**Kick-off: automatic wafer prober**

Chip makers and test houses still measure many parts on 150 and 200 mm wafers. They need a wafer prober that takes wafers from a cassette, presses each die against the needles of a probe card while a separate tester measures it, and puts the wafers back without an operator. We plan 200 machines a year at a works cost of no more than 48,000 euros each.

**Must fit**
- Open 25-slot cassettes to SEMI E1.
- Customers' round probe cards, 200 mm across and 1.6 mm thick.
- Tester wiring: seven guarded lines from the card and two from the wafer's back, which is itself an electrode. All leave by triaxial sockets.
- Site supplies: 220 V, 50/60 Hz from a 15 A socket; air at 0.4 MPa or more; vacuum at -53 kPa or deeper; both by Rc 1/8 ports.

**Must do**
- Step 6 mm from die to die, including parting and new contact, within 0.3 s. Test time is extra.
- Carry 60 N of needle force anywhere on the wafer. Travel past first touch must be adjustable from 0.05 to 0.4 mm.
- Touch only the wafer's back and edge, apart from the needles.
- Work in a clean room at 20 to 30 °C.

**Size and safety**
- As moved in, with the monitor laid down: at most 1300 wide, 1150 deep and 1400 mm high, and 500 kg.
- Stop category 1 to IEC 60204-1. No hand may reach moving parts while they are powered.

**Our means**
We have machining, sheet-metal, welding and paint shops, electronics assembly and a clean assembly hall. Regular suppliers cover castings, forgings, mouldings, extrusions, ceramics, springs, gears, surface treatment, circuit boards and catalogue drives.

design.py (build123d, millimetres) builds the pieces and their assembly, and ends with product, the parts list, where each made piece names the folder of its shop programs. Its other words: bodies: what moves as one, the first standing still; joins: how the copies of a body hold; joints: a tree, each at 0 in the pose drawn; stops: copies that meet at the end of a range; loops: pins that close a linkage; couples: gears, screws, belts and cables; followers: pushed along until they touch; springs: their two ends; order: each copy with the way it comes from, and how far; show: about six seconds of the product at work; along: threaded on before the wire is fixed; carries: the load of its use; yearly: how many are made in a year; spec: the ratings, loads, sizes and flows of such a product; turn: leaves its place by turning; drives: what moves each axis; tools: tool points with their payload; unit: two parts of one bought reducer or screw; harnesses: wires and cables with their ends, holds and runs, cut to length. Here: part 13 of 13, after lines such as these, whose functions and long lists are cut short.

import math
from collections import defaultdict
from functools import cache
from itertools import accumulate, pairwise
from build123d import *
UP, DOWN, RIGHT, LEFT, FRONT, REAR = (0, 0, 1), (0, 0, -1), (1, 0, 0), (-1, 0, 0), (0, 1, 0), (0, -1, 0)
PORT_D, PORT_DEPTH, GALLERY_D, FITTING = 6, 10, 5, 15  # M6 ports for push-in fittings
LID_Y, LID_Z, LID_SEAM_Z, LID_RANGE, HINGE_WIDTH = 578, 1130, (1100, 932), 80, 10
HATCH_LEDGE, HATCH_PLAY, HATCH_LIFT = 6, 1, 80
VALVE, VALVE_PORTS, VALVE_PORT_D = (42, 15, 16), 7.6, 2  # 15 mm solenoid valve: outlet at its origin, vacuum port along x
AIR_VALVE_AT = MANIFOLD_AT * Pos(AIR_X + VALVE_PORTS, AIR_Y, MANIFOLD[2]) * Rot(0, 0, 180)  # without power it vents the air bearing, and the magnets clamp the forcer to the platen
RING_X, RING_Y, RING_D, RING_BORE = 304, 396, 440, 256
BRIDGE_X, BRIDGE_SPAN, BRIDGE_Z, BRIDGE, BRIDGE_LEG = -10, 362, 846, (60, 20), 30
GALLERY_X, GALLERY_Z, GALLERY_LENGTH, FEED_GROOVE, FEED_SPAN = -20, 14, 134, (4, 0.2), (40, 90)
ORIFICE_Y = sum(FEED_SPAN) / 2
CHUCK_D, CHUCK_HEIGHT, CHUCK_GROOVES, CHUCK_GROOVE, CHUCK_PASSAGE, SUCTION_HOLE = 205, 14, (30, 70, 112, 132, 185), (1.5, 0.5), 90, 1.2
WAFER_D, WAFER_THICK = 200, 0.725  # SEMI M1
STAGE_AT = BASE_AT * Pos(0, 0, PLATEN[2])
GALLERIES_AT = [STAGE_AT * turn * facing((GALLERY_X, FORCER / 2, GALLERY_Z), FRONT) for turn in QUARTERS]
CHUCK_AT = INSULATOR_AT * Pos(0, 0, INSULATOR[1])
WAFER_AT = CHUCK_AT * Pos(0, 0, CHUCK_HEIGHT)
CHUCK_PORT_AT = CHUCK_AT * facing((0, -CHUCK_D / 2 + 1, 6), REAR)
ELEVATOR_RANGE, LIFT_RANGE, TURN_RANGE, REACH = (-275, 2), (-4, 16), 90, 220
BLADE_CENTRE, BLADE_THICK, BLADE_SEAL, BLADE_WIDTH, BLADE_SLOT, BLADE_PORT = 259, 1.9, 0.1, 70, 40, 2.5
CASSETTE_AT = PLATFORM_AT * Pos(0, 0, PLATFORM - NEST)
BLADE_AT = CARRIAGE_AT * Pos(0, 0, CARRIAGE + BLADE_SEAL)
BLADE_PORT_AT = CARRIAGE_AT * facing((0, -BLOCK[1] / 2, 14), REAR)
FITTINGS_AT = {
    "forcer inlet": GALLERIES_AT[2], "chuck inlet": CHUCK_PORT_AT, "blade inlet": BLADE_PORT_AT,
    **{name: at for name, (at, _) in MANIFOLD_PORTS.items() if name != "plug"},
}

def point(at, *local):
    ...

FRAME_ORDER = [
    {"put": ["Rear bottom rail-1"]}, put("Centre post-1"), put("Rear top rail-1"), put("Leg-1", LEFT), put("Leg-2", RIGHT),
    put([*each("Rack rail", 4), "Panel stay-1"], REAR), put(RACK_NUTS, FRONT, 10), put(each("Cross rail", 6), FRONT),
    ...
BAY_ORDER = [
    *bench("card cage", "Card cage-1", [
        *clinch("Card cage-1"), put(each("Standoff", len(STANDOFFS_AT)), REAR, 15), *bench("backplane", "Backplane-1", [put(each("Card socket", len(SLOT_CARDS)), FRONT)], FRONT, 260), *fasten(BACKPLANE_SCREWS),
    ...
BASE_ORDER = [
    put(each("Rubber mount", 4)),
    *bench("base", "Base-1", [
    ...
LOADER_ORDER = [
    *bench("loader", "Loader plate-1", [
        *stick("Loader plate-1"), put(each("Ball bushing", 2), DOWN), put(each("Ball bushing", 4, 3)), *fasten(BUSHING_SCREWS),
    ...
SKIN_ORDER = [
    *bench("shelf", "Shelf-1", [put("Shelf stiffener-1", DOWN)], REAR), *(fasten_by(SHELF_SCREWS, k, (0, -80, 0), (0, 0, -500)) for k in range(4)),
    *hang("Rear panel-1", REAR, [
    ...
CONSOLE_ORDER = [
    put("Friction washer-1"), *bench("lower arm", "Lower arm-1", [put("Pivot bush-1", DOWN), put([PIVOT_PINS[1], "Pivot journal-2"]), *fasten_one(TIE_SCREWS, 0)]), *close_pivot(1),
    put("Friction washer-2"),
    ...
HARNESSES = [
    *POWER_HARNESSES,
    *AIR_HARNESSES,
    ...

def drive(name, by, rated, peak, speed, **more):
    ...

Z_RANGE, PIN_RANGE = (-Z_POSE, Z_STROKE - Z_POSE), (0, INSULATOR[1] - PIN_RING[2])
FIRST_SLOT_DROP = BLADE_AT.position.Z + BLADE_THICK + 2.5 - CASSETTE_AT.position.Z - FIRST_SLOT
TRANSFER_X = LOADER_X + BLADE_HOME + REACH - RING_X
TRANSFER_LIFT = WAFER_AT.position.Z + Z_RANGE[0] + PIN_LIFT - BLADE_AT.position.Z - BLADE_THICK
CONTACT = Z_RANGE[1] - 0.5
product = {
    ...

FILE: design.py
    "drives": [
        drive("x axis", ["Platen-1", "Motor coil-6"], 89, 130, 330),
        drive("y axis", ["Platen-1", "Motor coil-8"], 89, 130, 330),
        drive("z axis", ["Stepper-1", "Stepper shaft-1"], 600, 1200, 20),  # without power, the motor's detent holds the ram through the belt
        drive("theta", ["Theta motor-1", "Theta rod-1"], 3, 3.7, 10),
        drive("elevator", ["Elevator motor-1", "Elevator motor shaft-1"], 400, 900, 40, brake=True),
        drive("arm lift", ["Lift motor-1", "Lift screw-1"], 200, 350, 20),
        drive("arm turn", ["Stepper-2", "Stepper shaft-2"], 1.8, 2.3, 180),
        drive("arm reach", ["Stepper-3", "Stepper shaft-3"], 40, 60, 300),
        drive("prealigner", ["Spindle motor-1", "Spindle shaft-1"], 0.3, 0.35, 360),
        *(drive(name, [f"Fan frame-{k}", f"Fan rotor-{k}"], 0.012, 0.02, 16000) for k, name in enumerate(("fan", "cage fan"), 1)),
    ],
    "tools": [
        {"on": "Chuck-1", "at": point(WAFER_AT), "payload_kg": 7},  # the wafer and the needles' force
        {"on": "Wafer blade-1", "at": point(BLADE_AT, BLADE_CENTRE, 0, BLADE_THICK), "payload_kg": 0.08},
        {"on": "Cassette platform-1", "at": point(CASSETTE_AT), "payload_kg": 2.5},
    ],
    # Mains: 220 V 3 A, by the cord to the terminal block, breaker and filter, and by fuses F1 to F4 to the 5 V, 24 V and 36 V supplies and the outlets.
    # 36 V, by F6 and the safety relay: four forcer phases of 1.7 A, from drive board 1 through the umbilical.
    # 24 V, by F5 and the safety relay: z and theta steppers from drive board 2; elevator with brake, lift, turn, reach and prealigner steppers from drive boards 3 and 4.
    # 24 V, by F7, not switched: the relay, both fans, the vacuum valves, cameras, ring light and sensors, and through the console harness the monitor and the tower.
    # 5 V, by F8: the logic of the vision, tester and controller boards.
    # The drive boards read the home, cassette, protrusion and edge sensors, the controller the pressure switch, the three vacuum switches and the mapping receiver.
    # The vision board reads the height sensor and the cameras.
    # Stop button, hatch and lid open both channels of the safety relay, for a stop of category 1; only the start button resets it.
    # Its instant contact drops READY, on which the drives brake: the stage stands within 0.05 s. Its delayed contacts cut the two motor supplies after 0.3 s.
    # The bearing's air valve is fed from READY through a reservoir on the backplane, which keeps it open for 2 s more, even without mains: the forcer lands at rest.
    # The stop button's third contact also trips the breaker, which takes the mains off the supplies and the outlets.
    "harnesses": HARNESSES,
    "order": [*FRAME_ORDER, *BAY_ORDER, *BASE_ORDER, *LOADER_ORDER, *SKIN_ORDER, *CONSOLE_ORDER],
    "show": [
        {"move": {"lid": LID_RANGE, "hatch": HATCH_LIFT, "shoulder": -25, "swivel": 25}, "seconds": 0.4},
        {"move": {"lid": 0, "hatch": 0, "shoulder": 0, "swivel": 0}, "seconds": 0.35},
        {"move": {"z axis": CONTACT}, "seconds": 0.25},
        {"move": {"z axis": CONTACT - 2}, "seconds": 0.1},
        {"move": {"x axis": -40, "y axis": 70}, "seconds": 0.2},
        {"move": {"z axis": CONTACT}, "seconds": 0.1},
        {"move": {"z axis": Z_RANGE[0] + PIN_RANGE[1]}, "seconds": 0.3},
        {"move": {"x axis": TRANSFER_X, "y axis": 0, "elevator": FIRST_SLOT_DROP, "prealigner": 360, "fan": 720, "cage fan": 720}, "seconds": 0.8},
        {"move": {"z axis": Z_RANGE[0]}, "seconds": 0.2},
        {"move": {"arm reach": REACH}, "seconds": 0.35},
        {"move": {"arm lift": TRANSFER_LIFT}, "seconds": 0.1},
        {"move": {"arm reach": 0, "wafer.slide": REACH}, "seconds": 0.35},
        {"move": {"arm turn": TURN_RANGE, "wafer.turn": TURN_RANGE, "elevator": ELEVATOR_RANGE[0]}, "seconds": 0.45},
        {"move": {"arm turn": 0, "wafer.turn": 0}, "seconds": 0.4},
        {"move": {"arm reach": REACH, "wafer.slide": 0}, "seconds": 0.35},
        {"move": {"arm lift": 0}, "seconds": 0.1},
        {"move": {"arm reach": 0}, "seconds": 0.35},
        {"move": {"x axis": BRIDGE_X - RING_X, "y axis": -90, "z axis": 5, "theta": 3}, "seconds": 0.5},
        {"move": {"x axis": 0, "y axis": 0, "z axis": 0, "theta": 0, "elevator": 0}, "seconds": 0.7},
    ],
    "carries": [{"on": ["Monitor tray-1"], "newtons": 80}, {"on": ["Shelf-1"], "newtons": 150}],
    "spec": {
        "size": [1170, 1042, 1270],
        "grams": 450000,
        "volts": 220,
        "watts": 600,
        "wafer": WAFER_D,
        "bar": 4,
        "range_c": [20, 30],
        "flows": [
            {"of": "air", "bar": 4, "in": point(FITTINGS_AT["air"], 0, 0, FITTING - 1), "out": point(AIR_VALVE_AT, VALVE_PORTS, 0, 1)},
            {"of": "air", "bar": 4, "in": point(AIR_VALVE_AT, 0, 0, 1), "out": point(FITTINGS_AT["bearing"], 0, 0, FITTING - 1)},
            {"of": "air", "bar": 4, "in": point(GALLERIES_AT[2], 0, 0, FITTING - 1), "out": point(STAGE_AT, GALLERY_X, ORIFICE_Y, 3)},
            {"of": "vacuum", "in": point(CHUCK_AT, 0, -CHUCK_GROOVES[0] / 2, CHUCK_HEIGHT - 1), "out": point(CHUCK_PORT_AT, 0, 0, FITTING - 1)},
            {"of": "vacuum", "in": point(BLADE_AT, BLADE_CENTRE - 14, (BLADE_WIDTH + BLADE_SLOT) / 4, BLADE_THICK / 2), "out": point(BLADE_PORT_AT, 0, 0, FITTING - 1)},
        ],
        "mates": [["Chuck-1", "wafer chuck 200", point(WAFER_AT), list(UP)], ["Cassette-1", "wafer slots 200"], ["Power panel-1", "rack 19"]],
    },
}
